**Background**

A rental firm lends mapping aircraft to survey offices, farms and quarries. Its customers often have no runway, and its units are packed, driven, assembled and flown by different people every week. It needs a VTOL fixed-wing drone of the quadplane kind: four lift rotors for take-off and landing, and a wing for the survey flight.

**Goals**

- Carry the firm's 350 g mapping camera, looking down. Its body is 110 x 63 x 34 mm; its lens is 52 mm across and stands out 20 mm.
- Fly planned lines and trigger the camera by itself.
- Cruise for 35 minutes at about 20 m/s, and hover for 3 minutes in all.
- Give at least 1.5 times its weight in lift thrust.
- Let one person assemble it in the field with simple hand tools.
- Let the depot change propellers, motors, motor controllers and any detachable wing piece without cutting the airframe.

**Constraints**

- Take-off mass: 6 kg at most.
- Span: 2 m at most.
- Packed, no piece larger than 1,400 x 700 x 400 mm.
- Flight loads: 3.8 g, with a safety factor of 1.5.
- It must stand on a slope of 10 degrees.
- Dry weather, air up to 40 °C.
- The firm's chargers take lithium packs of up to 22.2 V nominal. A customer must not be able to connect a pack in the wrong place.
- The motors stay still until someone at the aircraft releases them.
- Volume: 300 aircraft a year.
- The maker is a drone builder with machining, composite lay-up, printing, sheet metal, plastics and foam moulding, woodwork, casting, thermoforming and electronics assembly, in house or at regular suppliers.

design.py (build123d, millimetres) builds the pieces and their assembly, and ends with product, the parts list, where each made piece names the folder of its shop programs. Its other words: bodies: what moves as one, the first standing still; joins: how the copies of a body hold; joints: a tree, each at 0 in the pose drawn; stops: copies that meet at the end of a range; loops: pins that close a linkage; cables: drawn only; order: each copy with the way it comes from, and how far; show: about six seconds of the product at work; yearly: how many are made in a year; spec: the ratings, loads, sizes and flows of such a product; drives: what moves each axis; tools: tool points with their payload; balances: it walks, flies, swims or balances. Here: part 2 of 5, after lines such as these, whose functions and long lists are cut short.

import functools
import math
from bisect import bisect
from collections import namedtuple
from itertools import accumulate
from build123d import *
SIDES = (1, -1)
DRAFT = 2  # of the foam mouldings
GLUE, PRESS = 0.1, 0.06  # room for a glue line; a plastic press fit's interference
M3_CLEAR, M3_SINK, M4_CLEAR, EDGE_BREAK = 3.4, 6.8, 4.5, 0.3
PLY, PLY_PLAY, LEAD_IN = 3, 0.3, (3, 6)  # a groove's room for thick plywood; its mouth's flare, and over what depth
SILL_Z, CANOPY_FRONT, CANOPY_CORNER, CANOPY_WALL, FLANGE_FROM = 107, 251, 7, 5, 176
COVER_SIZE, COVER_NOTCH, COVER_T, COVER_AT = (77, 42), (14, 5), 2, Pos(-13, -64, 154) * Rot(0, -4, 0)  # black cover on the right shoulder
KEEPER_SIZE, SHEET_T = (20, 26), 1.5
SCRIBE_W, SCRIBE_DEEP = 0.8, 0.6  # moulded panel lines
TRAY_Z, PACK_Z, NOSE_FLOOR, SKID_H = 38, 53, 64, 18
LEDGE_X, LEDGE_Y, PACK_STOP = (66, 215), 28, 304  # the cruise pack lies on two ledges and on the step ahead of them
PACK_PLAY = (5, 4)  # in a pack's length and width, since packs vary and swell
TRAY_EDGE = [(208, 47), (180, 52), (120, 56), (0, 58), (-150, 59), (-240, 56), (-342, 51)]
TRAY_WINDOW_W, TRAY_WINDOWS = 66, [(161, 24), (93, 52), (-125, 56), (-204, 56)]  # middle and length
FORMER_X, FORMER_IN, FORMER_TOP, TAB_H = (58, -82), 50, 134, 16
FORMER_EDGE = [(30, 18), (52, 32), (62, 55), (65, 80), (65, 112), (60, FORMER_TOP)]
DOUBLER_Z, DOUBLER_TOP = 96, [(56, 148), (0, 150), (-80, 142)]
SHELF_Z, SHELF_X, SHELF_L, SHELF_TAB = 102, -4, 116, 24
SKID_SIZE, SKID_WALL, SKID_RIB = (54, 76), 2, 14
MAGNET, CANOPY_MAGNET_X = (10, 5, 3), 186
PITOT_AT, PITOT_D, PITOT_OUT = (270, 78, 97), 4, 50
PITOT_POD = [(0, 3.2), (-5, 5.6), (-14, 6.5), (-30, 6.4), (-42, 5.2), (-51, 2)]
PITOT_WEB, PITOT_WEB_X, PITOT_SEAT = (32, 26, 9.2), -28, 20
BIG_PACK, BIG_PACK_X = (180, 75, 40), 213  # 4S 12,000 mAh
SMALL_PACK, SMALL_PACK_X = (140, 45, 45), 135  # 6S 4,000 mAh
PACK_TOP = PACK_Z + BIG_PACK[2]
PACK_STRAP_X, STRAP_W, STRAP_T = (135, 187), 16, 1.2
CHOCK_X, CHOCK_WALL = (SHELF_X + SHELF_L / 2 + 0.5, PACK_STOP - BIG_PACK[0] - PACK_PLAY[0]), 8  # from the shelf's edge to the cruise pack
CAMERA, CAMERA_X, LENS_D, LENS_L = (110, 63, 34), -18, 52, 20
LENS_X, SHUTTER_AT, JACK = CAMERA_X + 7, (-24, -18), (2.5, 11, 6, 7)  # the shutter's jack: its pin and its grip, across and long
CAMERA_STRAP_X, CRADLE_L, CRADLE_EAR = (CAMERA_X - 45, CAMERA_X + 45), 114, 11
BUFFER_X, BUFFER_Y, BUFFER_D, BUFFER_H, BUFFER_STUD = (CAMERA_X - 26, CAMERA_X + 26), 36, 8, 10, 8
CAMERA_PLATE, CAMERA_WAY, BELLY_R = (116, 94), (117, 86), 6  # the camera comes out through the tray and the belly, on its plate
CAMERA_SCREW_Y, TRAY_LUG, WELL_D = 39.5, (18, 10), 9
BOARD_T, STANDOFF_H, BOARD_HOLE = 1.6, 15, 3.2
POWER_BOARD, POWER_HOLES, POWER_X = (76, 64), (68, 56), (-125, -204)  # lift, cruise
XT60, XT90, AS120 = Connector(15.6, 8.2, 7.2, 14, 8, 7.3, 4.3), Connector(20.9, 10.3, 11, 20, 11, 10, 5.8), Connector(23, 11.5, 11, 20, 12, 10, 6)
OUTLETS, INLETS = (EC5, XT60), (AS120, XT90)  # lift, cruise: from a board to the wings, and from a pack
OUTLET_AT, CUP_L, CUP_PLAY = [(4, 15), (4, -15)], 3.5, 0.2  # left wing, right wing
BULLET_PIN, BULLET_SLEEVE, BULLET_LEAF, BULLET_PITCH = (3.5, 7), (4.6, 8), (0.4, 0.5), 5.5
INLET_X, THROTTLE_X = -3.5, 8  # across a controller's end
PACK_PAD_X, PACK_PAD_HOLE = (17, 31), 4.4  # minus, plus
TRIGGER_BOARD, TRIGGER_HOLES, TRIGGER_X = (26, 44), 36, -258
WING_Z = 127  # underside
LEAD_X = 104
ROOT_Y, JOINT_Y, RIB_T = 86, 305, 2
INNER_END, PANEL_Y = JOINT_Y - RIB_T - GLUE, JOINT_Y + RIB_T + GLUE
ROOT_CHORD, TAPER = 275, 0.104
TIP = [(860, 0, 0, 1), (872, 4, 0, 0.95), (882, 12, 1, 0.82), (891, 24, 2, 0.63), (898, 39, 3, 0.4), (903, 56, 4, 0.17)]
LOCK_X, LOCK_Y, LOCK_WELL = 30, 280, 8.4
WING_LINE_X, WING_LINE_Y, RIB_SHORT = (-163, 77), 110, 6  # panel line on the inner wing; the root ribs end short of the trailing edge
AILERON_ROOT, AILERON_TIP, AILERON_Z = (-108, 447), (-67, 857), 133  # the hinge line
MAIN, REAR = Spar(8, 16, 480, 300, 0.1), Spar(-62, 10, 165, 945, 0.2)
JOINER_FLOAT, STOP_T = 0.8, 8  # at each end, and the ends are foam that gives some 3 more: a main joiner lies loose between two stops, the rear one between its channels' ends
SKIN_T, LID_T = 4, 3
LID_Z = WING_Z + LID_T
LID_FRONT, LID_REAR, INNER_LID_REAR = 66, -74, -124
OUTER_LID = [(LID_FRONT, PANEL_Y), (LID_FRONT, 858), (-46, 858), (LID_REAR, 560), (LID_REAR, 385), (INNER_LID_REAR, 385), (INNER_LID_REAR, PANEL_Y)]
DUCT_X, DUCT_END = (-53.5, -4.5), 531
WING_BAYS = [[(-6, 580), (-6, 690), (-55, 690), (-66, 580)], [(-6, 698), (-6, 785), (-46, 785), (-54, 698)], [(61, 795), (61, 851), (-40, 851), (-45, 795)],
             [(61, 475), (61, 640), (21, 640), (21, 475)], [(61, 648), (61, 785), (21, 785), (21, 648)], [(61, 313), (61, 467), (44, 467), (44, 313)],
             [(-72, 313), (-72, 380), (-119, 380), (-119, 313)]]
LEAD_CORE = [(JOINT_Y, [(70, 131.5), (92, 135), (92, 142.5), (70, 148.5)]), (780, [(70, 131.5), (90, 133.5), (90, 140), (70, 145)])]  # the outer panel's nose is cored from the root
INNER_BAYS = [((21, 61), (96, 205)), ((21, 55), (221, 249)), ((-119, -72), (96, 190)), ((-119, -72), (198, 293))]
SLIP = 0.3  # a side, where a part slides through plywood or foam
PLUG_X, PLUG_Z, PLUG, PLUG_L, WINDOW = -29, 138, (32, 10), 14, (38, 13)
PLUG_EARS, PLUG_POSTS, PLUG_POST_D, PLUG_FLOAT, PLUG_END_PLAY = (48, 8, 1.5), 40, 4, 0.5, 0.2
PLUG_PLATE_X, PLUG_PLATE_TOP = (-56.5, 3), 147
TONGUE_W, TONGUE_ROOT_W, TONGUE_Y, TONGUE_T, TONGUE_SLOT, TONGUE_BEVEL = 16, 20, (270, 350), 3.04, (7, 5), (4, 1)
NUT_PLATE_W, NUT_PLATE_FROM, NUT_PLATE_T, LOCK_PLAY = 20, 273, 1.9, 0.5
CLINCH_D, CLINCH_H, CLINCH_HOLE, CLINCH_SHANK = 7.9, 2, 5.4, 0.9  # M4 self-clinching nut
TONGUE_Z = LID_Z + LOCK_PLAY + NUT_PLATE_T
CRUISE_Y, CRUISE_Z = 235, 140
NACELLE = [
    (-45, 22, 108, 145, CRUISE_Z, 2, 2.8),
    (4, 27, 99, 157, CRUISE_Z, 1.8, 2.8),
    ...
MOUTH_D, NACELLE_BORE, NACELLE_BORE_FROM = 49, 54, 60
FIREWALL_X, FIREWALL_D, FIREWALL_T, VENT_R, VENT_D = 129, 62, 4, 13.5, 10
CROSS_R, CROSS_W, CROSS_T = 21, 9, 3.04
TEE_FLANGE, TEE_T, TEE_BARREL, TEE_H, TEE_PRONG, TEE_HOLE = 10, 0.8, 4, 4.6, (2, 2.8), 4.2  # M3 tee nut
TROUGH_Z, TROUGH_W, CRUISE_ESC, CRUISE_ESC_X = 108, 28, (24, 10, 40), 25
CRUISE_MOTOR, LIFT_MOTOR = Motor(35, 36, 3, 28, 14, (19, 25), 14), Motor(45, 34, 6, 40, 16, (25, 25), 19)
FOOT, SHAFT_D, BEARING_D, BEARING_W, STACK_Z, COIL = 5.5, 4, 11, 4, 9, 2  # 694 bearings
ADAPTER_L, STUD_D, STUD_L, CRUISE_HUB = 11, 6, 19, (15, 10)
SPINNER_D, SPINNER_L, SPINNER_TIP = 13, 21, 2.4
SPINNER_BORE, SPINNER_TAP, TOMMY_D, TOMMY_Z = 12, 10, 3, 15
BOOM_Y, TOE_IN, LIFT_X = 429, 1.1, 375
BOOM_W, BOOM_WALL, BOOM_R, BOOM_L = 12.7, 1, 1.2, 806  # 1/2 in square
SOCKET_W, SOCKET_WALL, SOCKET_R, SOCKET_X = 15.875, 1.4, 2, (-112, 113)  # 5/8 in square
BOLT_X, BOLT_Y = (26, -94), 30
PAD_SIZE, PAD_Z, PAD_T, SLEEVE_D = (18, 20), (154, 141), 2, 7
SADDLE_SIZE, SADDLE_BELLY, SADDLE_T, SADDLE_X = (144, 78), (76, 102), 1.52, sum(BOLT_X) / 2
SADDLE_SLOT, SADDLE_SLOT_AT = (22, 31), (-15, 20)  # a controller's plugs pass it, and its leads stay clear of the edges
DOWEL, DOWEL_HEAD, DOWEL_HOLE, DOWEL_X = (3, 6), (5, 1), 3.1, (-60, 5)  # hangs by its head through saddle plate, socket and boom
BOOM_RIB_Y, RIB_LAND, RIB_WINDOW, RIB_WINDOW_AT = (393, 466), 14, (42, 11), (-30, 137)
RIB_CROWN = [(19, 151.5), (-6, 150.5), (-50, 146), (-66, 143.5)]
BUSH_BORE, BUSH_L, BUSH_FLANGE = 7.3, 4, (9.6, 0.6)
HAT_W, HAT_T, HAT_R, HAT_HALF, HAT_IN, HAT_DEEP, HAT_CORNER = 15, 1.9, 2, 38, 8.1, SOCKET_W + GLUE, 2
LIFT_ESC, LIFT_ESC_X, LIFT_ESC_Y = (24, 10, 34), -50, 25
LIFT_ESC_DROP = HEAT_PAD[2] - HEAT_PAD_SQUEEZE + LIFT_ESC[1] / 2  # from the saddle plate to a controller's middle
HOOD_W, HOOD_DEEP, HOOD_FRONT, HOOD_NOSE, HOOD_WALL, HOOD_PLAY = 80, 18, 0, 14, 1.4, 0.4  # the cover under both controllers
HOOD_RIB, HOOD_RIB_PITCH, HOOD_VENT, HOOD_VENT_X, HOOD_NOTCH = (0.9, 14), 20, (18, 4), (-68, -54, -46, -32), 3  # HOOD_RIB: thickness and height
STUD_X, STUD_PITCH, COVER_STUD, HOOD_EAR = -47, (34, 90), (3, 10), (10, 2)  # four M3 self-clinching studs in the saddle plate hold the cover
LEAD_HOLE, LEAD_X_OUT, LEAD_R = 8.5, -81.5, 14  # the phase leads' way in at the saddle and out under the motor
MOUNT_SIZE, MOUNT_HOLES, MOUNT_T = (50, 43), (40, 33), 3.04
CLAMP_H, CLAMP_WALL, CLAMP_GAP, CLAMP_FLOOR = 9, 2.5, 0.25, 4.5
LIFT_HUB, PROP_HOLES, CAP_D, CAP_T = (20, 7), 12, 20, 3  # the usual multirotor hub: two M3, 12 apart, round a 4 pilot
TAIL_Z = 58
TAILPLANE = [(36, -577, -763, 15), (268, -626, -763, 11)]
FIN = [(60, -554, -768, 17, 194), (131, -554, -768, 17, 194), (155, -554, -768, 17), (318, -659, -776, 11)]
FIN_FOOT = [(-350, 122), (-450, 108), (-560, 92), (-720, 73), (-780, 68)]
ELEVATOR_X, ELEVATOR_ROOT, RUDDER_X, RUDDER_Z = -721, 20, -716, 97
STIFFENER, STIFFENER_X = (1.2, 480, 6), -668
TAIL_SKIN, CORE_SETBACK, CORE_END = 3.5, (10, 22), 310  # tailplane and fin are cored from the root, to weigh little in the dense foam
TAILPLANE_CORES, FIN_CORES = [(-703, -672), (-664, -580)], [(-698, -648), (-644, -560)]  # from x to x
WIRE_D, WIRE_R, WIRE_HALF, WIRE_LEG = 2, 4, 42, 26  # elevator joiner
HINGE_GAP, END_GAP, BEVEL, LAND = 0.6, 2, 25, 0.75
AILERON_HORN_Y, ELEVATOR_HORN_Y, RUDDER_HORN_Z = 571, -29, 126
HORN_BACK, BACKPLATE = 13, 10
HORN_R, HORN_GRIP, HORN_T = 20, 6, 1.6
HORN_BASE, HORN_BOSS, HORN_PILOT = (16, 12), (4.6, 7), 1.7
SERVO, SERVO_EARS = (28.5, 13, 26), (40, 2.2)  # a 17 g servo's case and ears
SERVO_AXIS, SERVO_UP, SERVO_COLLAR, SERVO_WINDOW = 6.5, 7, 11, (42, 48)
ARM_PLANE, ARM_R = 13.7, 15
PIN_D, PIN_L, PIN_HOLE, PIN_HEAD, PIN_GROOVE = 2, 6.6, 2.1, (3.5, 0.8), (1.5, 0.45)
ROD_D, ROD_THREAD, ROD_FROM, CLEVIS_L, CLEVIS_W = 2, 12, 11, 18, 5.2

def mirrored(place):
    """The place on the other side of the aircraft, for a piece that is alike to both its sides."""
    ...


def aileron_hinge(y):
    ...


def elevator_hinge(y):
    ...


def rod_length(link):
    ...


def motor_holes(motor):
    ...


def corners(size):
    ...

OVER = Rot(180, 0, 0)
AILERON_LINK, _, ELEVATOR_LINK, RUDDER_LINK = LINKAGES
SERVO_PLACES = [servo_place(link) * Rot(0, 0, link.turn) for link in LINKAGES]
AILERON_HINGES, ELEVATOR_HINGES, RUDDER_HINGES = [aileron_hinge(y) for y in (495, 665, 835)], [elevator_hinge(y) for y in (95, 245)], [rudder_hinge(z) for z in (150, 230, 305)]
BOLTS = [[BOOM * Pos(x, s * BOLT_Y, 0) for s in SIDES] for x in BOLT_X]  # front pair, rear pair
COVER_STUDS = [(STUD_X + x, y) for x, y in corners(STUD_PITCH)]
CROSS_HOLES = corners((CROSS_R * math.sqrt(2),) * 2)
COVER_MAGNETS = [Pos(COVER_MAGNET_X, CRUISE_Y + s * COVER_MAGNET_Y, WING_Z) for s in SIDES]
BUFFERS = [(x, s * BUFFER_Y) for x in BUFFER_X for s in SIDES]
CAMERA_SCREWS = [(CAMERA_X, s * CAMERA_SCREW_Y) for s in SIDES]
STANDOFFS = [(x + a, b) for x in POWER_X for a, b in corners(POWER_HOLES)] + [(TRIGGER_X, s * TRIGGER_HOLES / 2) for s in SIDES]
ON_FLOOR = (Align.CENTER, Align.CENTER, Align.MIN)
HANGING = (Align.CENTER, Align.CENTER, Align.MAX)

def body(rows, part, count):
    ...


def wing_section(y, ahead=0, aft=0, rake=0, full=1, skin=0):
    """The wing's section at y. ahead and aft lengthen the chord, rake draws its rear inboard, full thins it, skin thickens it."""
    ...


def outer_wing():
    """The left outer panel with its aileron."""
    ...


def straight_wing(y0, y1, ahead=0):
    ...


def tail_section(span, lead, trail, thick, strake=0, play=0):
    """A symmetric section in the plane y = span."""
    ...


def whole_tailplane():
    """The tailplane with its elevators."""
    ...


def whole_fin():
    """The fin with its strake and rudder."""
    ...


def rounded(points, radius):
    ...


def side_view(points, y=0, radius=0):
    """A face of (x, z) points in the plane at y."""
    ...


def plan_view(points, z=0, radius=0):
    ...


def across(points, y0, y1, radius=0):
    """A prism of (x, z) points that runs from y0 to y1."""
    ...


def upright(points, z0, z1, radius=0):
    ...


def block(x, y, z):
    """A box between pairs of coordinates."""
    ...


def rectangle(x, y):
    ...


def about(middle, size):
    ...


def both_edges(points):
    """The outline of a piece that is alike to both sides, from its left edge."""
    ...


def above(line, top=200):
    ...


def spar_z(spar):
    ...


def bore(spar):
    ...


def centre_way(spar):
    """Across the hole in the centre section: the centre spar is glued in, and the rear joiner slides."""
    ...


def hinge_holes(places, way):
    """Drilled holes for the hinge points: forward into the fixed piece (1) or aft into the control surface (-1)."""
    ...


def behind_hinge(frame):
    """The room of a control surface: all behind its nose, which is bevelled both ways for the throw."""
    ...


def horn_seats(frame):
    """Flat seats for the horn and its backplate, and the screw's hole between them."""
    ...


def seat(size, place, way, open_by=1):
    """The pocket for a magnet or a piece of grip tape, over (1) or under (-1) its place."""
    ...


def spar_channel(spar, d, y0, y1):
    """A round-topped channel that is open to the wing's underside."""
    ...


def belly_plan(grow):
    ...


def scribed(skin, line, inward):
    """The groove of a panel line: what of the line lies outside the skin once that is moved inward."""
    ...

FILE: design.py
def chock_outside():
    """A block behind the cruise pack, and a rim that lies on that pack round the lift pack's foot."""
    rear, front = about(SMALL_PACK_X, SMALL_PACK[0] + PACK_PLAY[0])
    wide = about(0, BIG_PACK[1])
    with BuildPart() as chock:
        extrude(plan_view(rectangle(CHOCK_X, wide), PACK_TOP, 3), PACK_TOP - PACK_Z, dir=(0, 0, -1), taper=1)
        extrude(plan_view(rectangle((CHOCK_X[0], front + CHOCK_WALL), wide), PACK_TOP, 3), CHOCK_WALL, dir=(0, 0, 1))
        extrude(plan_view(rectangle((CHOCK_X[0], rear), wide), PACK_TOP, 3), SHELF_Z + PLY - PACK_TOP, dir=(0, 0, 1))  # bears on the shelf
        add(upright(rectangle((rear, front), about(0, SMALL_PACK[1] + PACK_PLAY[1])), PACK_TOP, SILL_Z, 2), mode=Mode.SUBTRACT)
    return chock.part


def chock_room():
    with BuildPart() as room:
        plan = rectangle((CHOCK_X[0] + CHOCK_WALL, CHOCK_X[1] - CHOCK_WALL), about(0, 2 * LEDGE_Y))
        extrude(plan_view(plan, PACK_Z - 1, 5), BIG_PACK[2] + 1 - CHOCK_WALL, dir=(0, 0, 1), taper=DRAFT)
    return room.part


def make_pack_chock():
    with BuildPart() as chock:
        add(chock_outside())
        add(chock_room(), mode=Mode.SUBTRACT)
    return chock.part


def nacelle_bore():
    """The room for motor and firewall, about the left thrust line."""
    front, groove = NACELLE[-1][0], (FIREWALL_X - GLUE, FIREWALL_X + FIREWALL_T + GLUE)
    with BuildPart() as room:
        with BuildSketch(Plane.XY):
            Polygon((NACELLE_BORE_FROM, 0), (front + 1, 0), (front + 1, MOUTH_D / 2 + 2), (front - 2, MOUTH_D / 2), (front - 7, MOUTH_D / 2), (front - 12, NACELLE_BORE / 2), (groove[1], NACELLE_BORE / 2),
                    (groove[1], FIREWALL_D / 2 + GLUE), (groove[0], FIREWALL_D / 2 + GLUE), (groove[0], NACELLE_BORE / 2), (NACELLE_BORE_FROM + 35, NACELLE_BORE / 2), (NACELLE_BORE_FROM, 17), align=None)
        revolve(axis=Axis.X)
    return room.part.rotate(Axis.X, 45).translate((0, CRUISE_Y, CRUISE_Z))


def lock_pocket(wide, ends, top, play):
    return block(about(LOCK_X, wide + 2 * play), ends, (WING_Z, top + play))


def plug_plate_pocket(side):
    """From spar to spar, inboard (-1) or outboard (1) of the joint. Its wall backs the plate."""
    return block((REAR.x, MAIN.x), (JOINT_Y, JOINT_Y + side * (RIB_T + PLY + GLUE)), (WING_Z, PLUG_PLATE_TOP + GLUE))


@functools.cache
def inner_panel_outside():
    wing, (rear, front) = straight_wing(ROOT_Y, INNER_END), WING_LINE_X
    line = [(rear, WING_LINE_Y), (front, WING_LINE_Y), (front, CRUISE_Y), (front - SCRIBE_W, CRUISE_Y), (front - SCRIBE_W, WING_LINE_Y + SCRIBE_W), (rear, WING_LINE_Y + SCRIBE_W)]
    with BuildPart() as panel:
        add(wing)
        add(scribed(wing, upright(line, WING_Z + 1, 170), (0, 0, -1)), mode=Mode.SUBTRACT)
        add(body(NACELLE, "upper", 16).translate((0, CRUISE_Y, 0)))
        with Locations((LOCK_X, LOCK_Y, LID_Z)):
            Cylinder(LOCK_WELL / 2, 40, align=ON_FLOOR, mode=Mode.SUBTRACT)
    return panel.part


@functools.cache
def inner_panel_rooms():
    ends = (ROOT_Y - 1, INNER_END + 1)
    with BuildPart() as rooms:
        add(block(DUCT_X, (ROOT_Y + 10, ends[1]), (WING_Z, 170)))
        add([upright(rectangle(*bay), WING_Z, 170, 4) for bay in INNER_BAYS])
        add(straight_wing(ROOT_Y, INNER_END + 2).translate((0, 0, -SKIN_T)), mode=Mode.INTERSECT)
        add(block(about(PLUG_X, WINDOW[0]), (ends[0], ROOT_Y + 12), (WING_Z, PLUG_Z + WINDOW[1] / 2)))
        add(block((INNER_LID_REAR - GLUE, LID_FRONT + GLUE), ends, (WING_Z - 1, LID_Z)))
        add([spar_channel(spar, centre_way(spar), *ends) for spar in (MAIN, REAR)])
        add(lock_pocket(TONGUE_W, (TONGUE_Y[0] - 3, ends[1]), TONGUE_Z + TONGUE_T, LOCK_PLAY))
        add(lock_pocket(NUT_PLATE_W, (NUT_PLATE_FROM - LOCK_PLAY, ends[1]), TONGUE_Z, LOCK_PLAY))
        add(plug_plate_pocket(-1))
        add(nacelle_bore())
        add(upright(both_edges([(NACELLE_BORE_FROM - 0.3, 17.3), (NACELLE_BORE_FROM + 35, NACELLE_BORE / 2 + 0.3), (LEAD_X + 6, NACELLE_BORE / 2 + 0.3)]), 105, CRUISE_Z + 1).translate((0, CRUISE_Y, 0)))
    return rooms.part


def make_inner_panel_left():
    with BuildPart() as panel:
        add(inner_panel_outside())
        add(inner_panel_rooms(), mode=Mode.SUBTRACT)
    return panel.part


def make_inner_panel_right():
    with BuildPart() as panel:
        mirror(make_inner_panel_left(), about=Plane.XZ)
    return panel.part


@functools.cache
def nacelle_cover_outside():
    with BuildPart() as cover:
        add(body(NACELLE, "lower", 16))
    return cover.part


@functools.cache
def nacelle_cover_rooms():
    """The wing's bed, the motor's room, the magnets' seats, and a trough for the controller that lets the cooling air out at the rear."""
    with BuildPart() as rooms:
        add(straight_wing(-60, 60, 2 * GLUE))
        add(block((-60, LEAD_X - 8), (-60, 60), (CRUISE_Z - 3, CRUISE_Z + 25)))
        add([seat(MAGNET, Pos(0, -CRUISE_Y, 0) * place, -1, open_by=GLUE) for place in COVER_MAGNETS])
        add(nacelle_bore().translate((0, -CRUISE_Y, 0)))
        add(across([(FIREWALL_X - 12, CRUISE_Z), (FIREWALL_X - 18, TROUGH_Z), (5, TROUGH_Z), (-50, TROUGH_Z + 8), (-50, CRUISE_Z)], *about(0, TROUGH_W)))
    return rooms.part


def make_nacelle_cover():
    with BuildPart() as cover:
        add(nacelle_cover_outside())
        add(nacelle_cover_rooms(), mode=Mode.SUBTRACT)
    return cover.part


@functools.cache
def outer_panel_outside():
    with BuildPart() as panel:
        add(outer_wing())
        notch = aileron_hinge(AILERON_HORN_Y) * block((-90, HINGE_GAP), (-400, 400), (-20, 20))
        add(notch & block((-200, 0), (AILERON_ROOT[1] - END_GAP, AILERON_TIP[1] + END_GAP), (100, 170)), mode=Mode.SUBTRACT)
        for pair, z in zip(BOLTS, PAD_Z):
            with Locations([place * Pos(0, 0, z) for place in pair]):
                Box(PAD_SIZE[0] + 0.4, PAD_SIZE[1] + 0.4, 10, align=ON_FLOOR, mode=Mode.SUBTRACT)
                Cylinder(SLEEVE_D / 2 + GLUE / 2, 2 * (z - WING_Z + 1), mode=Mode.SUBTRACT)
    return panel.part


def boom_rib_outline(grow=0):
    """(x, z): it stands on the saddle plate, with a land under each pad."""
    (front_from, front), (rear, rear_to) = (about(x, RIB_LAND + 2 * grow) for x in BOLT_X)
    crown = [(min(x, front_from), z + grow) for x, z in RIB_CROWN]
    return [(rear, WING_Z - grow), (front, WING_Z - grow), (front, PAD_Z[0] + grow), (front_from, PAD_Z[0] + grow), *crown, (rear_to + 4, PAD_Z[1] + grow), (rear, PAD_Z[1] + grow)]


@functools.cache
def outer_panel_rooms():
    root = PANEL_Y - 1
    ceiling = Solid.make_loft([wing_section(PANEL_Y), wing_section(TIP[0][0])], ruled=True).translate((0, -2, -SKIN_T))
    case, ears, top = (SERVO_UP - SERVO[2] - 3, SERVO_COLLAR), (-GLUE, SERVO_EARS[1] + GLUE), (-SERVO[1] / 2 - GLUE, SERVO[1] / 2 + 1)
    middle = SERVO_AXIS - SERVO[0] / 2
    with BuildPart() as rooms:
        add(block(DUCT_X, (root, DUCT_END), (WING_Z, 170)))
        add([upright(bay, WING_Z, 170, 4) for bay in WING_BAYS])
        add(ceiling, mode=Mode.INTERSECT)
        add(upright([(x + math.copysign(GLUE, x), root if y == PANEL_Y else y + GLUE) for x, y in OUTER_LID], WING_Z - 1, LID_Z))
        add([spar_channel(spar, spar.d + GLUE, root, end) for spar, end in ((MAIN, PANEL_Y + MAIN.length + 1), (REAR, REAR.joiner_length / 2 + JOINER_FLOAT))])
        add(lock_pocket(TONGUE_ROOT_W, (root, TONGUE_Y[1] + GLUE), TONGUE_Z + TONGUE_T, GLUE))
        add(plug_plate_pocket(1))
        add([across(boom_rib_outline(GLUE), *about(y, PLY + 2 * GLUE)) for y in BOOM_RIB_Y])
        for pair, z in zip(BOLTS, PAD_Z):
            add([block(about(bolt.position.X, SLEEVE_D - 1), (bolt.position.Y, y), (WING_Z - GLUE, z + GLUE)) for bolt, y in zip(pair, BOOM_RIB_Y[::-1])])  # epoxy from sleeve to rib
        add([SERVO_PLACES[0] * block(x, top, z) for x, z in ((about(middle, SERVO[0] + 2 * GLUE), case), (about(middle, SERVO_EARS[0] + 1), ears), ((-12, 12), (SERVO_COLLAR - 1, ARM_PLANE + 4)))])
    return rooms.part


def lead_core():
    return Solid.make_loft([side_view(points, y, 2).outer_wire() for y, points in LEAD_CORE], ruled=True)


@functools.cache
def make_outer_panel_left():
    with BuildPart() as panel:
        add(outer_panel_outside())
        add([outer_panel_rooms(), lead_core()], mode=Mode.SUBTRACT)
        add(hinge_holes(AILERON_HINGES, 1), mode=Mode.SUBTRACT)
    return panel.part


def make_outer_panel_right():
    with BuildPart() as panel:
        mirror(make_outer_panel_left(), about=Plane.XZ)
    return panel.part


@functools.cache
def aileron_outside():
    with BuildPart() as aileron:
        add(outer_wing())
        add(behind_hinge(AILERON_LINK.frame), mode=Mode.INTERSECT)
        add(block((-200, 0), (AILERON_ROOT[1], AILERON_TIP[1]), (100, 170)), mode=Mode.INTERSECT)
        add(horn_seats(AILERON_LINK.frame), mode=Mode.SUBTRACT)
    return aileron.part


def make_aileron_left():
    with BuildPart() as aileron:
        add(aileron_outside())
        add(hinge_holes(AILERON_HINGES, -1), mode=Mode.SUBTRACT)
    return aileron.part


def make_aileron_right():
    with BuildPart() as aileron:
        mirror(make_aileron_left(), about=Plane.XZ)
    return aileron.part


def make_inner_lid():
    with BuildPart() as lid:
        extrude(plan_view(rectangle((INNER_LID_REAR, LID_FRONT), (ROOT_Y, INNER_END))), LID_T, dir=(0, 0, 1))
        with BuildSketch():
            with Locations((PLUG_X + 12, CRUISE_Y - 4)):
                RectangleRounded(24, TROUGH_W + 6, 4)  # the cruise controller's leads
            with Locations((LOCK_X, LOCK_Y)):
                Circle(CLINCH_D / 2 + 2 * LOCK_PLAY)  # the lock's nut
            with Locations([Pos(0, 0, -WING_Z) * place for place in COVER_MAGNETS]):
                RectangleRounded(MAGNET[0] + 2 * GLUE, MAGNET[1] + 2 * GLUE, 0.5)
        extrude(amount=LID_T, mode=Mode.SUBTRACT)
    return lid.part


def make_outer_lid():
    with BuildPart() as lid:
        extrude(plan_view(OUTER_LID), LID_T, dir=(0, 0, 1))
        with BuildSketch():
            add(plan_view(rectangle((LID_REAR - 1, BOLT_X[0] + RIB_LAND / 2 + 1), (BOOM_RIB_Y[0] - PLY / 2 - SLIP, BOOM_RIB_Y[1] + PLY / 2 + SLIP))))  # the saddle plate shuts this
            with Locations(AILERON_LINK.frame * Pos(AILERON_LINK.servo_x + SERVO_AXIS - SERVO[0] / 2, 4 - SERVO_WINDOW[1] / 2, -AILERON_Z)):
                RectangleRounded(*SERVO_WINDOW, 2)  # the servo goes in and out here
        extrude(amount=LID_T, mode=Mode.SUBTRACT)
    return lid.part


def make_joiner_stop():
    with BuildPart() as stop:
        Cylinder(bore(MAIN) / 2 - GLUE / 2, STOP_T, align=ON_FLOOR)
    return stop.part


# ---------------------------------------------------------------- Tail: EPO foam
def tail_cores(rows, bays):
    """The rooms in a tail surface, each tapering along the span from an open root."""
    inner = Solid.make_loft([tail_section(span, lead - CORE_SETBACK[0], trail + CORE_SETBACK[1], thick - 2 * TAIL_SKIN) for span, lead, trail, thick, *_ in rows], ruled=True)
    return [inner & block(bay, (rows[0][0], CORE_END), (-10, 10)) for bay in bays]


def tailplane_cores():
    return [core.translate((0, 0, TAIL_Z)) for core in tail_cores([(-5, *TAILPLANE[0][1:]), *TAILPLANE], TAILPLANE_CORES)]


def fin_cores():
    return [core.rotate(Axis.X, 90) for core in tail_cores([FIN[0], *FIN[2:]], FIN_CORES)]


@functools.cache
def tailplane_outside():
    with BuildPart() as plane:
        add(whole_tailplane() & block((-800, -500), (0, 320), (0, 100)))
        add(block((-800, ELEVATOR_X + HINGE_GAP), (-320, 320), (0, 100)), mode=Mode.SUBTRACT)
        add(block((-800, ELEVATOR_X + WIRE_D / 2 + 0.3), about(0, 2 * WIRE_HALF + 6), (0, 100)), mode=Mode.SUBTRACT)  # room for the joiner wire
    return plane.part


def tailplane_rooms():
    return [block(about(STIFFENER_X, STIFFENER[0] + GLUE), about(0, STIFFENER[1] + 1), (TAIL_Z - 10, TAIL_Z + STIFFENER[2] / 2))]


@functools.cache
def make_tailplane_left():
    with BuildPart() as plane:
        add(tailplane_outside())
        add(tailplane_rooms() + tailplane_cores(), mode=Mode.SUBTRACT)
        add(hinge_holes(ELEVATOR_HINGES, 1), mode=Mode.SUBTRACT)
    return plane.part


def make_tailplane_right():
    with BuildPart() as plane:
        mirror(make_tailplane_left(), about=Plane.XZ)
    return plane.part


@functools.cache
def elevator_outside(side):
    with BuildPart() as elevator:
        add(whole_tailplane())
        add(behind_hinge(elevator_hinge(0)), mode=Mode.INTERSECT)
        add(block((-800, -700), (side * ELEVATOR_ROOT, side * 320), (0, 100)), mode=Mode.INTERSECT)
        add(block((ELEVATOR_X - WIRE_R - 0.5, -700), (0, side * (WIRE_HALF + 3)), (0, 100)), mode=Mode.SUBTRACT)  # room for the joiner wire
        if side < 0:
            add(horn_seats(ELEVATOR_LINK.frame), mode=Mode.SUBTRACT)
    return elevator.part


def elevator(side):
    with BuildPart() as half:
        add(elevator_outside(side))
        add(hinge_holes(ELEVATOR_HINGES if side > 0 else map(mirrored, ELEVATOR_HINGES), -1), mode=Mode.SUBTRACT)
        with Locations(elevator_hinge(side * WIRE_HALF) * Rot(0, -90, 0)):
            Cylinder((WIRE_D + GLUE) / 2, WIRE_LEG + 1, align=ON_FLOOR, mode=Mode.SUBTRACT)
    return half.part


def make_elevator_left():
    return elevator(1)


def make_elevator_right():
    return elevator(-1)


@functools.cache
def fin_outside():
    with BuildPart() as fin:
        add(whole_fin())
        add(across(above(FIN_FOOT, 360), -20, 20), mode=Mode.INTERSECT)
        add(block((-800, RUDDER_X + HINGE_GAP), (-20, 20), (RUDDER_Z - END_GAP, 360)), mode=Mode.SUBTRACT)
    return fin.part


def make_fin():
    with BuildPart() as fin:
        add(fin_outside())
        add(fin_cores(), mode=Mode.SUBTRACT)
        add(hinge_holes(RUDDER_HINGES, 1), mode=Mode.SUBTRACT)
    return fin.part


@functools.cache
def rudder_outside():
    with BuildPart() as rudder:
        add(whole_fin())
        add(behind_hinge(RUDDER_LINK.frame), mode=Mode.INTERSECT)
        add(block((-800, -700), (-20, 20), (RUDDER_Z, 360)), mode=Mode.INTERSECT)
        add(horn_seats(RUDDER_LINK.frame), mode=Mode.SUBTRACT)
    return rudder.part


def make_rudder():
    with BuildPart() as rudder:
        add(rudder_outside())
        add(hinge_holes(RUDDER_HINGES, -1), mode=Mode.SUBTRACT)
    return rudder.part


# ---------------------------------------------------------------- Plywood frame
def tee_nut_hole():
    with BuildSketch() as hole:
        Circle(TEE_HOLE / 2)
        for angle in (0, 90):
            Rectangle(TEE_FLANGE - 0.4, TEE_T + GLUE, rotation=angle)  # slits for the prongs
    return hole.sketch


def make_tray():
    with BuildPart() as tray:
        with BuildSketch():
            add(plan_view(both_edges(TRAY_EDGE), radius=4))
            with Locations([(x, s * (FORMER_IN + 10 - GLUE)) for x in FORMER_X for s in SIDES]):
                Rectangle(PLY + 2 * GLUE, 20, mode=Mode.SUBTRACT)
            with Locations((CAMERA_X, 0)):
                RectangleRounded(*CAMERA_WAY, 3, mode=Mode.SUBTRACT)
                with GridLocations(0, CAMERA_WAY[1], 1, 2):
                    RectangleRounded(TRAY_LUG[0], 2 * TRAY_LUG[1], 4)
            with Locations(CAMERA_SCREWS):
                add(tee_nut_hole(), rotation=45, mode=Mode.SUBTRACT)
            with Locations([(x, s * (BIG_PACK[1] / 2 + STRAP_T / 2)) for x in PACK_STRAP_X for s in SIDES]):
                SlotOverall(STRAP_W + 4, 3, mode=Mode.SUBTRACT)
            with Locations(STANDOFFS):
                Circle(M3_CLEAR / 2, mode=Mode.SUBTRACT)
            for x, length in TRAY_WINDOWS:
                with Locations((x, 0)):
                    RectangleRounded(length, TRAY_WINDOW_W, 8, mode=Mode.SUBTRACT)  # lightening
        extrude(amount=PLY)
    return tray.part


def make_former():
    inner = [(FORMER_IN + PLY, FORMER_TOP), (FORMER_IN + PLY, FORMER_TOP - TAB_H), (FORMER_IN, FORMER_TOP - TAB_H), (FORMER_IN, TRAY_Z)]
    with BuildPart() as former:
        with BuildSketch():
            Polygon(*FORMER_EDGE, *inner, *[(-y, z) for y, z in (FORMER_EDGE + inner)[::-1]], align=None)
        extrude(amount=PLY)
    return former.part

def make_doubler():
    """Takes the load of centre spar and rear joiner into the formers."""
    front, rear, tab = FORMER_X[0] - PLY / 2, FORMER_X[1] + PLY / 2, (FORMER_TOP - TAB_H, FORMER_TOP)
    with BuildPart() as doubler:
        with BuildSketch():
            Polygon((rear, DOUBLER_Z), (front, DOUBLER_Z), (front, tab[0]), (front + PLY, tab[0]), (front + PLY, tab[1]), (front, tab[1]), (front, DOUBLER_TOP[0][1]), DOUBLER_TOP[1],
                    (rear, DOUBLER_TOP[2][1]), (rear, tab[1]), (rear - PLY, tab[1]), (rear - PLY, tab[0]), (rear, tab[0]), align=None)
            for spar in (MAIN, REAR):
                with Locations((spar.x, spar_z(spar))):
                    Circle(centre_way(spar) / 2, mode=Mode.SUBTRACT)
            with Locations((PLUG_X, PLUG_Z - 2)):
                RectangleRounded(WINDOW[0], WINDOW[1] + 1, 3, mode=Mode.SUBTRACT)
            with Locations([(SHELF_X + s * SHELF_L / 4, SHELF_Z + PLY / 2 + GLUE) for s in SIDES]):
                Rectangle(SHELF_TAB + 2 * GLUE, PLY + 2 * GLUE, mode=Mode.SUBTRACT)
        extrude(amount=PLY)
    return doubler.part


def make_shelf():
    with BuildPart() as shelf:
        with BuildSketch():
            Rectangle(SHELF_L, 2 * FORMER_IN)
            with GridLocations(SHELF_L / 2, 0, 2, 1):
                Rectangle(SHELF_TAB, 2 * (FORMER_IN + PLY))
            with GridLocations(0, 75, 1, 2):
                SlotOverall(70, 12, mode=Mode.SUBTRACT)  # lightening
        extrude(amount=PLY)
    return shelf.part


def make_cradle():
    """The camera is strapped on it, lens down."""
    with BuildPart() as cradle:
        with BuildSketch():
            with Locations((CAMERA_X, 0)):
                RectangleRounded(CRADLE_L, CAMERA[1], 2)
            with Locations([(x, 0) for x in BUFFER_X]):
                SlotCenterToCenter(2 * BUFFER_Y, CRADLE_EAR, rotation=90)
            with Locations((LENS_X, 0)):
                Circle(LENS_D / 2 + 0.5, mode=Mode.SUBTRACT)
            with Locations(BUFFERS):
                Circle(M3_CLEAR / 2, mode=Mode.SUBTRACT)
        extrude(amount=PLY)
    return cradle.part


def make_camera_plate():
    """Carries buffers, cradle and camera. It lies under the tray, where the barrels of two tee nuts locate it."""
    with BuildPart() as plate:
        with BuildSketch():
            add(plan_view(belly_plan(0), radius=BELLY_R))
            with Locations((LENS_X, 0)):
                Circle(LENS_D / 2 + 3, mode=Mode.SUBTRACT)
            with Locations(BUFFERS):
                Circle(M3_CLEAR / 2, mode=Mode.SUBTRACT)
            with Locations(CAMERA_SCREWS):
                Circle(TEE_HOLE / 2, mode=Mode.SUBTRACT)
        extrude(amount=PLY)
    return plate.part


def make_boom_rib():
    """Ties a boom's bolts to both spars."""
    with BuildPart() as rib:
        with BuildSketch():
            Polygon(*boom_rib_outline(), align=None)
            for spar in (MAIN, REAR):
                with Locations((spar.x, spar_z(spar))):
                    Circle((spar.d + GLUE) / 2, mode=Mode.SUBTRACT)
            with Locations(RIB_WINDOW_AT):
                RectangleRounded(*RIB_WINDOW, 4, mode=Mode.SUBTRACT)  # leads and their plugs
        extrude(amount=PLY)
    return rib.part


def plug_outline(ears, play):
    """The wing connector's body, and its ears or its posts."""
    with BuildSketch() as outline:
        Rectangle(PLUG[0] + 2 * play, PLUG[1] + 2 * play)
        SlotOverall(ears[0] + 2 * play, ears[1] + 2 * play)
    return outline.sketch


def make_root_rib():
    profile = Face(wing_section(0)).rotate(Axis.X, -90)
    with BuildPart() as rib:
        with BuildSketch():
            add(profile)
            with Locations((LEAD_X - ROOT_CHORD, WING_Z)):
                Rectangle(2 * RIB_SHORT, 20, mode=Mode.SUBTRACT)
            for spar in (MAIN, REAR):
                with Locations((spar.x, spar_z(spar))):
                    Circle(centre_way(spar) / 2, mode=Mode.SUBTRACT)
            with Locations((PLUG_X, PLUG_Z)):
                add(plug_outline(PLUG_EARS[:2], PLUG_FLOAT + GLUE), mode=Mode.SUBTRACT)
            with Locations((LOCK_X, TONGUE_Z + TONGUE_T / 2)):
                Rectangle(TONGUE_W + 2 * LOCK_PLAY, TONGUE_T + 2 * LOCK_PLAY, mode=Mode.SUBTRACT)
        extrude(amount=RIB_T)
    return rib.part


def make_plug_plate():
    """Glued behind a root rib, with its hollow end on the main spar. A connector half's ears lie on its front, and the heads of its screws behind it."""
    with BuildPart() as plate:
        with BuildSketch():
            Polygon(*rectangle(PLUG_PLATE_X, (LID_Z + GLUE, PLUG_PLATE_TOP)), align=None)
            with Locations((MAIN.x, spar_z(MAIN))):
                Circle(centre_way(MAIN) / 2, mode=Mode.SUBTRACT)
            with Locations((PLUG_X, PLUG_Z)):
                add(plug_outline((PLUG_POSTS + PLUG_POST_D, PLUG_POST_D), PLUG_FLOAT), mode=Mode.SUBTRACT)
        extrude(amount=PLY)
    return plate.part


def make_firewall():
    with BuildPart() as wall:
        with BuildSketch():
            Circle(FIREWALL_D / 2)
            Circle(4.5, mode=Mode.SUBTRACT)
            with PolarLocations(VENT_R, 4):
                Circle(VENT_D / 2, mode=Mode.SUBTRACT)  # leads and cooling air
            with Locations(CROSS_HOLES):
                add(tee_nut_hole(), mode=Mode.SUBTRACT)
        extrude(amount=FIREWALL_T)
    return wall.part


# ---------------------------------------------------------------- Wing and nacelle fittings
def lock_tongue_blank():
    nose, shoulder, end = (y - LOCK_Y for y in (TONGUE_Y[0], PANEL_Y, TONGUE_Y[1]))
    with BuildSketch() as blank:
        Polygon(*rectangle(about(0, TONGUE_W), (nose, end)), align=None)
        chamfer(vertices().group_by(Axis.Y)[0], 3)  # lead-in
        Polygon(*rectangle(about(0, TONGUE_ROOT_W), (shoulder, end)), align=None)
        SlotOverall(*TONGUE_SLOT, rotation=90, mode=Mode.SUBTRACT)  # takes up the panels' scatter along the span
        with Locations((0, (shoulder + end) / 2)), GridLocations(0, 18, 1, 2):
            Circle(4.5, mode=Mode.SUBTRACT)  # keys for the glue
    return blank.sketch


def make_lock_tongue():
    """The origin is at the lock screw. The wider root is glued into the outer panel, and its shoulders stand behind the root rib."""
    nose, (long, deep) = TONGUE_Y[0] - LOCK_Y, TONGUE_BEVEL
    with BuildPart() as tongue:
        extrude(lock_tongue_blank(), TONGUE_T)
        with BuildSketch(Plane.YZ):
            for face, way in ((0, 1), (TONGUE_T, -1)):
                Polygon(*[(nose, face), (nose + long, face), (nose, face + way * deep)][::way], align=None)  # lead-in
        extrude(amount=TONGUE_W, both=True, mode=Mode.SUBTRACT)
    return tongue.part


def make_nut_plate():
    with BuildPart() as plate:
        with BuildSketch():
            add(plan_view(rectangle(about(0, NUT_PLATE_W), (NUT_PLATE_FROM - LOCK_Y, INNER_END - LOCK_Y)), radius=1))
            Circle(CLINCH_HOLE / 2, mode=Mode.SUBTRACT)
        extrude(amount=NUT_PLATE_T)
    return plate.part


def make_cross_mount():
    with BuildPart() as cross:
        with BuildSketch():
            Circle(9)
            SlotCenterToCenter(2 * CROSS_R, CROSS_W, rotation=45)
            SlotCenterToCenter(2 * CROSS_R, CROSS_W, rotation=-45)
            Circle(MOUTH_D / 2 - SLIP, mode=Mode.INTERSECT)  # passes the nacelle's mouth with its motor
            Circle(4, mode=Mode.SUBTRACT)
            with Locations(CROSS_HOLES):
                Circle(M3_CLEAR / 2, mode=Mode.SUBTRACT)
        extrude(amount=CROSS_T)
        with Locations([Pos(x, y, 0) * OVER for x, y in motor_holes(CRUISE_MOTOR)]):
            CounterSinkHole(M3_CLEAR / 2, M3_SINK / 2, CROSS_T, 90)
    return cross.part


def spinner_flank():
    """Base, a point halfway, and tip of the spinner nut's curved flank, as (radius, height)."""
    return (SPINNER_D / 2, 5), (SPINNER_D / 2 - 1.2, 13), (SPINNER_TIP / 2, SPINNER_L)


def spinner_nut():
    start, middle, tip = spinner_flank()
    with BuildPart() as nut:
        with BuildSketch(Plane.XZ):
            with BuildLine():
                Polyline(tip, (0, SPINNER_L), (0, 0), (SPINNER_D / 2, 0), start)
                ThreePointArc(start, middle, tip)
            make_face()
        revolve(axis=Axis.Z)
        Cylinder(STUD_D / 2, SPINNER_TAP, align=ON_FLOOR, mode=Mode.SUBTRACT)  # M6
        Cylinder(STUD_D / 2 - 0.5, SPINNER_BORE, align=ON_FLOOR, mode=Mode.SUBTRACT)
        with Locations(Pos(0, 0, TOMMY_Z) * Rot(0, 90, 0)):
            Cylinder(TOMMY_D / 2, SPINNER_D, mode=Mode.SUBTRACT)  # for a tommy bar
    return nut.part


def make_spinner_nut_left():
    """Right-hand thread, which the left propeller's drag tightens."""
    return spinner_nut()


def make_spinner_nut_right():
    """Left-hand thread, since the right propeller turns the other way."""
    return spinner_nut()


def sleeve(length):
    with BuildPart() as tube:
        Cylinder(SLEEVE_D / 2, length, align=ON_FLOOR)
        chamfer(tube.edges().filter_by(GeomType.CIRCLE), EDGE_BREAK)
        Hole(M4_CLEAR / 2)
    return tube.part


def make_long_sleeve():
    return sleeve(PAD_Z[0] - WING_Z)


def make_short_sleeve():
    return sleeve(PAD_Z[1] - WING_Z)


# ---------------------------------------------------------------- Booms and their mounts
def square_tube(wide, wall, radius, ends):
    with BuildPart() as tube:
        with BuildSketch(Plane.YZ.offset(ends[0])):
            RectangleRounded(wide, wide, radius)
            Rectangle(wide - 2 * wall, wide - 2 * wall, mode=Mode.SUBTRACT)
        extrude(amount=ends[1] - ends[0])
        with BuildSketch(Plane.XZ):
            with Locations((LEAD_X_OUT, 0)):
                Circle(LEAD_HOLE / 2)  # a motor's phase leads on each side
        extrude(amount=wide, both=True, mode=Mode.SUBTRACT)
        with Locations([(x, 0) for x in DOWEL_X]):
            Cylinder(DOWEL_HOLE / 2, wide, align=ON_FLOOR, mode=Mode.SUBTRACT)
    return tube.part


def make_boom():
    with BuildPart() as boom:
        add(square_tube(BOOM_W, BOOM_WALL, BOOM_R, about(0, BOOM_L)))
        chamfer([edge for end in (0, -1) for edge in boom.faces().sort_by(Axis.X)[end].outer_wire().edges()], EDGE_BREAK)  # lead-in
        with GridLocations(2 * (LIFT_X - LEAD_R), 0, 2, 1):
            Cylinder(LEAD_HOLE / 2, BOOM_W, align=ON_FLOOR, mode=Mode.SUBTRACT)
    return boom.part


def make_boom_socket():
    return square_tube(SOCKET_W, SOCKET_WALL, SOCKET_R, SOCKET_X)


def make_saddle_plate():
    """Bonded along the socket, which carries the boom's bending; it is also the lift controllers' heat sink."""
    edge = sorted((x, wide / 2) for long, wide in (SADDLE_SIZE, SADDLE_BELLY) for x in about(SADDLE_X, long))
    with BuildPart() as plate:
        with BuildSketch():
            add(plan_view(both_edges(edge), radius=6))
            with Locations(COVER_STUDS):
                Circle(COVER_STUD[0] / 2, mode=Mode.SUBTRACT)
            with Locations([(x, s * BOLT_Y) for x in BOLT_X for s in SIDES]):
                Circle(M4_CLEAR / 2, mode=Mode.SUBTRACT)
            with Locations([(x, 0) for x in DOWEL_X]):
                Circle(DOWEL_HOLE / 2, mode=Mode.SUBTRACT)
            with Locations([(SADDLE_SLOT_AT[0], s * SADDLE_SLOT_AT[1]) for s in SIDES]):
                RectangleRounded(*SADDLE_SLOT, 3, mode=Mode.SUBTRACT)
        extrude(amount=SADDLE_T)
    return plate.part


def make_saddle_strap():
    """A hat-shaped strap, bedded in epoxy, that ties the boom's socket to the saddle plate; z = 0 is the plate's underside."""
    out, low = HAT_IN + HAT_T, -HAT_DEEP - HAT_T
    half = [(HAT_HALF, 0), (HAT_IN, 0), (HAT_IN, -HAT_DEEP), (-HAT_IN, -HAT_DEEP), (-HAT_IN, 0), (-HAT_HALF, 0), (-HAT_HALF, -HAT_T), (-out, -HAT_T), (-out, low), (out, low), (out, -HAT_T), (HAT_HALF, -HAT_T)]
    with BuildPart() as strap:
        with BuildSketch(Plane.YZ):
            Polygon(*half, align=None)
            for y, z, radius in ((HAT_IN, 0, HAT_R + HAT_T), (out, -HAT_T, HAT_R), (HAT_IN, -HAT_DEEP, HAT_R), (out, low, HAT_R + HAT_T)):
                fillet(vertices().filter_by(lambda v: math.hypot(abs(v.X) - y, v.Y - z) < 0.01), radius)
        extrude(amount=HAT_W / 2, both=True)
        fillet(strap.edges().filter_by(Axis.Z).filter_by(lambda e: abs(e.center().Y) > HAT_HALF - 0.01), HAT_CORNER)
        with GridLocations(0, 2 * BOLT_Y, 1, 2):
            Hole(M4_CLEAR / 2)
    return strap.part


def hood_body(wall):
    """The controller cover's outside, or the room within a wall. z = 0 is the saddle plate's underside; the rear wall stands just behind the phase plugs."""
    rear = LIFT_ESC_X - LIFT_ESC[2] / 2 - BULLET_SLEEVE[1] - HOOD_PLAY - HOOD_WALL
    with BuildPart() as hood:
        extrude(plan_view(rectangle((rear + wall, HOOD_FRONT - wall), about(0, HOOD_W - 2 * wall))), HOOD_DEEP - wall, dir=(0, 0, -1), taper=1)
        chamfer(hood.edges().group_by(Axis.Z)[0].sort_by(Axis.X)[-1], HOOD_NOSE - 0.6 * wall)
        fillet(hood.edges().filter_by(lambda edge: edge.center().Z < -0.01), 1.5 * HOOD_WALL - wall)
    return hood.part


def hood_notch(x, y, wide, deep):
    """A drafted notch down from the cover's rim, from x to x."""
    flare = (deep + 1) * math.tan(math.radians(1))
    section = [(x[0], y + s * (wide / 2 + out), z) for s, out, z in ((-1, 0, -deep), (1, 0, -deep), (1, flare, 1), (-1, flare, 1))]
    return Solid.extrude(rounded(section, 0.6), (x[1] - x[0], 0, 0))


def controller_cover_outside():
    with BuildPart() as cover:
        add(hood_body(0))
        with BuildSketch():
            with Locations((STUD_X, 0)), GridLocations(STUD_PITCH[0], 0, 2, 1):
                RectangleRounded(HOOD_EAR[0], STUD_PITCH[1] + HOOD_EAR[0], 3)
        extrude(amount=-HOOD_EAR[1], taper=1)
    return cover.part


def controller_cover_rooms():
    """Two ribs cradle each controller and press it to its pad. A third one and the rear wall are notched for the leads, and keep every plug in."""
    (thick, high), (rear, front) = HOOD_RIB, about(LIFT_ESC_X, LIFT_ESC[2])
    comb = front + XT60.plug + HOOD_PLAY + thick / 2
    behind, ahead = (rear - BULLET_SLEEVE[1] - 4, rear), about(comb, 4)
    with BuildPart() as rooms:
        add(hood_body(HOOD_WALL))
        with BuildSketch(Plane.XZ):
            with Locations([(x, -HOOD_DEEP) for x in (*about(LIFT_ESC_X, HOOD_RIB_PITCH), comb)]):
                Trapezoid(thick + 2 * high * math.tan(math.radians(0.6)), high, 89.4, align=(Align.CENTER, Align.MIN))
        extrude(amount=HOOD_W, both=True, mode=Mode.SUBTRACT)
        fillet(rooms.edges(Select.NEW).filter_by(lambda edge: edge.center().Z < high - HOOD_DEEP - 0.01), 0.4)
        add(hood_notch((behind[0], HOOD_FRONT + 2), 0, SOCKET_W + 2 * (BUSH_FLANGE[1] + HOOD_PLAY), HOOD_DEEP - HOOD_WALL))
        for s in SIDES:
            add(hood_notch((rear, front), s * LIFT_ESC_Y, LIFT_ESC[0] + HOOD_PLAY, LIFT_ESC_DROP + LIFT_ESC[1] / 2))
            notches = [*((behind, k * BULLET_PITCH, HOOD_NOTCH, BULLET_SLEEVE[0]) for k in (-1, 0, 1)), (ahead, THROTTLE_X, HOOD_NOTCH, HOOD_NOTCH),
                       (ahead, INLET_X, XT60.pitch + XT60.cup + 2 * HOOD_PLAY, XT60.cup + 2 * HOOD_PLAY)]
            add([hood_notch(x, s * (LIFT_ESC_Y + y), wide, LIFT_ESC_DROP + tall / 2) for x, y, wide, tall in notches])
        with BuildSketch(Plane.XY.offset(HOOD_WALL - HOOD_DEEP)):
            with Locations([(x, s * LIFT_ESC_Y) for x in HOOD_VENT_X for s in SIDES]):
                SlotOverall(*HOOD_VENT, rotation=90)
        extrude(amount=-HOOD_WALL, taper=2)
        with Locations(COVER_STUDS):
            Cone(M3_CLEAR / 2, M3_CLEAR / 2 + 0.05, HOOD_EAR[1], align=HANGING)
    return rooms.part


def make_controller_cover():
    with BuildPart() as cover:
        add(controller_cover_outside())
        add(controller_cover_rooms(), mode=Mode.SUBTRACT)
    return cover.part


def make_pad():
    with BuildPart() as pad:
        with BuildSketch():
            RectangleRounded(*PAD_SIZE, 1)
            Circle(M4_CLEAR / 2, mode=Mode.SUBTRACT)
        extrude(amount=PAD_T)
    return pad.part


def make_motor_plate():
    with BuildPart() as plate:
        with BuildSketch():
            RectangleRounded(*MOUNT_SIZE, 5)
            with Locations([(0, s * (MOUNT_SIZE[1] / 2 + 37)) for s in SIDES]):
                Circle(39, mode=Mode.SUBTRACT)  # waist
            Circle(4.5, mode=Mode.SUBTRACT)
            with Locations((-LEAD_R, 0)):
                Circle(LEAD_HOLE / 2, mode=Mode.SUBTRACT)
            with Locations(corners(MOUNT_HOLES)):
                Circle(M3_CLEAR / 2, mode=Mode.SUBTRACT)
        extrude(amount=MOUNT_T)
        with Locations([Pos(x, y, 0) * OVER for x, y in motor_holes(LIFT_MOTOR)]):
            CounterSinkHole(M3_CLEAR / 2, M3_SINK / 2, MOUNT_T, 90)
    return plate.part


def motor_clamp_outside():
    """z = 0 is the top, which stays CLAMP_GAP under the motor plate so that the screws squeeze the boom."""
    with BuildPart() as clamp:
        with BuildSketch():
            RectangleRounded(*MOUNT_SIZE, 5)
        extrude(amount=-CLAMP_H, taper=1.5)
        with BuildSketch(Plane.XY.offset(1 - CLAMP_H)):
            RectangleRounded(MOUNT_SIZE[0] - 1.4, BOOM_W + 2 * CLAMP_WALL + 0.6, 1)
        extrude(amount=CLAMP_H - 1 + CLAMP_GAP - BOOM_W - CLAMP_WALL, taper=1.5)
        fillet(clamp.edges().group_by(Axis.Z)[0], 0.9)
        fillet(clamp.faces().filter_by(Axis.Z).sort_by(Axis.Z)[1].inner_wires()[0].edges(), 0.4)
        with BuildSketch(Plane.XY.offset(-CLAMP_H)):
            with Locations(corners(MOUNT_HOLES)):
                RegularPolygon(2.9, 6, major_radius=False)  # for the nuts
        extrude(amount=CLAMP_H - CLAMP_FLOOR, taper=1, mode=Mode.SUBTRACT)
    return clamp.part


def motor_clamp_rooms():
    deep, half = BOOM_W - CLAMP_GAP, BOOM_W / 2 + 0.05
    with BuildPart() as rooms:
        with BuildSketch():
            with Locations([(0, s * (MOUNT_SIZE[1] / 2 + half) / 2) for s in SIDES]):
                RectangleRounded(MOUNT_SIZE[0] - 2 * CLAMP_WALL, MOUNT_SIZE[1] / 2 - half - 2 * CLAMP_WALL, 1)
            with Locations([(x + math.copysign(1, x), y + math.copysign(1, y)) for x, y in corners(MOUNT_HOLES)]):
                RectangleRounded(11, 11, 4, mode=Mode.SUBTRACT)  # screw bosses
        extrude(amount=CLAMP_WALL - CLAMP_H, taper=1)
        fillet(rooms.edges().group_by(Axis.Z)[0], 0.65)
        with BuildSketch(Plane.YZ):
            Polygon((-half, -deep), (half, -deep), (half + 0.15, 0), (-half - 0.15, 0), align=None)
            fillet(vertices().group_by(Axis.Y)[0], 0.8)
        extrude(amount=MOUNT_SIZE[0] / 2 + 4, both=True)
        with Locations(corners(MOUNT_HOLES)):
            Cone(M3_CLEAR / 2 - 0.05, M3_CLEAR / 2 + 0.05, CLAMP_FLOOR, align=HANGING)
    return rooms.part


def make_motor_clamp():
    with BuildPart() as clamp:
        add(motor_clamp_outside())
        add(motor_clamp_rooms(), mode=Mode.SUBTRACT)
    return clamp.part


def make_propeller_cap():
    with BuildPart() as cap:
        Cylinder(CAP_D / 2, CAP_T, align=ON_FLOOR)
        chamfer(cap.edges().group_by(Axis.Z)[-1], EDGE_BREAK)
        with Locations([(s * PROP_HOLES / 2, 0, CAP_T) for s in SIDES]):
            CounterSinkHole(M3_CLEAR / 2, M3_SINK / 2, CAP_T, 90)
    return cap.part


# ---------------------------------------------------------------- Linkages
def horn_body():
    """In its linkage's frame: the foot lies on the control surface and the eye under the hinge line."""
    top, foot = -HORN_GRIP / 2, -HORN_GRIP / 2 - HORN_T
    rear, front = about(-HORN_BACK, HORN_BASE[0])
    with BuildPart() as horn:
        with BuildSketch(Plane.XZ):
            Polygon((rear, foot), (front, foot), (front, top), (rear, top), align=None)
        extrude(amount=HORN_BASE[1] / 2, both=True, taper=0.6)
        with BuildSketch(Plane.XZ):
            Polygon((-HORN_BACK + 1.5, foot + 0.5), (-HORN_BACK + 1.5, top - HORN_BOSS[1] + 1), (-1.8, -HORN_R - 1.7), (2.1, -HORN_R + 1.3), (front - 0.5, foot + 0.5), align=None)
            with Locations((0, -HORN_R)):
                Circle(2.7)
        extrude(amount=HORN_T / 2, both=True)
        with Locations((-HORN_BACK, 0, top - 0.5)):
            Cylinder(HORN_BOSS[0] / 2, HORN_BOSS[1] - 0.5, align=HANGING)
    return horn.part


def horn_pilot():
    return Solid.make_cone(HORN_PILOT / 2 + 0.04, HORN_PILOT / 2 - 0.04, HORN_BOSS[1], Plane((-HORN_BACK, 0, -HORN_GRIP / 2), z_dir=(0, 0, -1)))


def make_horn():
    with BuildPart() as horn:
        add(horn_body())
        add(horn_pilot(), mode=Mode.SUBTRACT)
        with Locations((0, 0, -HORN_R)):
            Cylinder(PIN_HOLE / 2, 2 * HORN_T, rotation=(90, 0, 0), mode=Mode.SUBTRACT)
    return horn.part


def make_backplate():
    with BuildPart() as plate:
        with BuildSketch():
            RectangleRounded(BACKPLATE, BACKPLATE, 1)
            Circle(1.25, mode=Mode.SUBTRACT)
        extrude(amount=SHEET_T)
    return plate.part


def pushrod(link):
    with BuildPart() as rod:
        with BuildSketch(Plane.YZ.offset(ROD_FROM)):
            Circle(ROD_D / 2)  # M2 at both ends
        extrude(amount=rod_length(link) - 2 * ROD_FROM)
    return rod.part


def make_aileron_rod():
    return pushrod(AILERON_LINK)


def make_elevator_rod():
    return pushrod(ELEVATOR_LINK)


def make_rudder_rod():
    return pushrod(RUDDER_LINK)


def make_elevator_joiner():
    with BuildPart() as wire:
        with BuildLine():
            FilletPolyline((-WIRE_LEG, -WIRE_HALF), (0, -WIRE_HALF), (0, WIRE_HALF), (-WIRE_LEG, WIRE_HALF), radius=WIRE_R)
        with BuildSketch(Plane((-WIRE_LEG, -WIRE_HALF, 0), z_dir=(1, 0, 0))):
            Circle(WIRE_D / 2)
        sweep()
    return wire.part


# ---------------------------------------------------------------- Fuselage fittings
def skid_outside():
    with BuildPart() as skid:
        with BuildSketch(Plane.XY.offset(SKID_H)):
            RectangleRounded(*SKID_SIZE, 18)
        extrude(amount=-SKID_H, taper=DRAFT)
        fillet(skid.edges().group_by(Axis.Z)[0], 5)
    return skid.part


def skid_room():
    with BuildPart() as room:
        with BuildSketch(Plane.XY.offset(SKID_H)):
            RectangleRounded(SKID_SIZE[0] - 2 * SKID_WALL, SKID_SIZE[1] - 2 * SKID_WALL, 18 - SKID_WALL)
        extrude(amount=SKID_WALL - SKID_H, taper=DRAFT)
        fillet(room.edges().group_by(Axis.Z)[0], 5 - SKID_WALL)
        with BuildSketch(Plane.XZ):
            with Locations((0, SKID_H)), GridLocations(SKID_RIB, 0, 3, 1):
                Trapezoid(1.4, SKID_H, 89.4, align=(Align.CENTER, Align.MAX))  # ribs
        extrude(amount=SKID_SIZE[1], both=True, mode=Mode.SUBTRACT)
        fillet(room.edges(Select.NEW).filter_by(lambda edge: edge.center().Z < SKID_H - 0.01), 0.6)
    return room.part


def make_skid():
    with BuildPart() as skid:
        add(skid_outside())
        add(skid_room(), mode=Mode.SUBTRACT)
    return skid.part


def make_pitot_fairing():
    with BuildPart() as fairing:
        with BuildSketch():
            with BuildLine():
                Spline(*PITOT_POD)
                Polyline(PITOT_POD[-1], (PITOT_POD[-1][0], 0), (0, 0), PITOT_POD[0])
            make_face()
        revolve(axis=Axis.X)
        with BuildSketch(Plane.XZ):
            with Locations((PITOT_WEB_X, 0)):
                RectangleRounded(PITOT_WEB[0], PITOT_WEB[2], 2)
        extrude(amount=PITOT_WEB[1])
        add(block((-40, -PITOT_SEAT), (-PITOT_WEB[1], 1.6), about(0, 6)), mode=Mode.SUBTRACT)  # for the hoses
        with BuildSketch(Plane.YZ):
            Circle(PITOT_D / 2 + GLUE)
        extrude(amount=-PITOT_SEAT - 1, mode=Mode.SUBTRACT)
    return fairing.part


def make_receiver_cover():
    with BuildPart() as cover:
        with BuildSketch():
            RectangleRounded(*COVER_SIZE, 2)
            with Locations((COVER_SIZE[0] / 2, -COVER_SIZE[1] / 2)):
                RectangleRounded(2 * COVER_NOTCH[0], 2 * COVER_NOTCH[1], 1, mode=Mode.SUBTRACT)
        extrude(amount=COVER_T)
    return cover.part


def make_keeper():
    with BuildPart() as keeper:
        with BuildSketch():
            RectangleRounded(*KEEPER_SIZE, 1)
        extrude(amount=SHEET_T)
    return keeper.part


# ---------------------------------------------------------------- Circuit boards
def power_board(xt):
    with BuildPart() as board:
        with BuildSketch():
            RectangleRounded(*POWER_BOARD, 3)
            with Locations(corners(POWER_HOLES)):
                Circle(BOARD_HOLE / 2, mode=Mode.SUBTRACT)
            with Locations(OUTLET_AT), GridLocations(xt.pitch, 0, 2, 1):
                Circle((xt.cup + CUP_PLAY) / 2, mode=Mode.SUBTRACT)
            with Locations([(x, 0) for x in PACK_PAD_X]):
                Circle(PACK_PAD_HOLE / 2, mode=Mode.SUBTRACT)
        extrude(amount=BOARD_T)
    return board.part


def make_power_board():
    """The lift pack's; it also feeds the servos."""
    return power_board(OUTLETS[0])


def make_cruise_board():
    return power_board(OUTLETS[1])


def make_trigger_board():
    with BuildPart() as board:
        with BuildSketch():
            RectangleRounded(*TRIGGER_BOARD, 3)
            with GridLocations(0, TRIGGER_HOLES, 1, 2):
                Circle(BOARD_HOLE / 2, mode=Mode.SUBTRACT)
        extrude(amount=BOARD_T)
    return board.part


# ---------------------------------------------------------------- Bought: outrunners, with the mounting face at z = 0
def coil_top(motor):
    return STACK_Z + motor.stack + COIL


def motor_base(motor):
    with BuildPart() as base:
        with BuildSketch():
            Circle(motor.bell / 2 - 1)
            with PolarLocations(motor.stator * 0.17 + 7.8, 4):
                Circle(4.4 if motor.stator < 35 else 5.5, mode=Mode.SUBTRACT)  # air and leads
            with Locations(motor_holes(motor)):
                Circle(1.5, mode=Mode.SUBTRACT)
        extrude(amount=FOOT)
        Cylinder(BEARING_D / 2 + 1, coil_top(motor), align=ON_FLOOR)  # bearing tube
        Hole(BEARING_D / 2 - 1)
        Hole(BEARING_D / 2, 1.5 + BEARING_W)
        with Locations((0, 0, coil_top(motor))):
            Hole(BEARING_D / 2, BEARING_W)
    return base.part


def motor_stator(motor):
    with BuildPart() as core:
        with BuildSketch(Plane.XY.offset(STACK_Z)):
            Circle(motor.stator / 2)
            Circle(motor.stator / 2 - 1.2, mode=Mode.SUBTRACT)
            with PolarLocations(motor.stator / 2, 12, 15):
                Rectangle(4, 1.6, mode=Mode.SUBTRACT)
            with PolarLocations(motor.stator / 4, 12):
                Rectangle(motor.stator / 2 - 1, motor.stator / 16)  # twelve teeth
            Circle(motor.stator / 10 + 5)
            Circle(BEARING_D / 2 + 1, mode=Mode.SUBTRACT)
        extrude(amount=motor.stack)
    return core.part
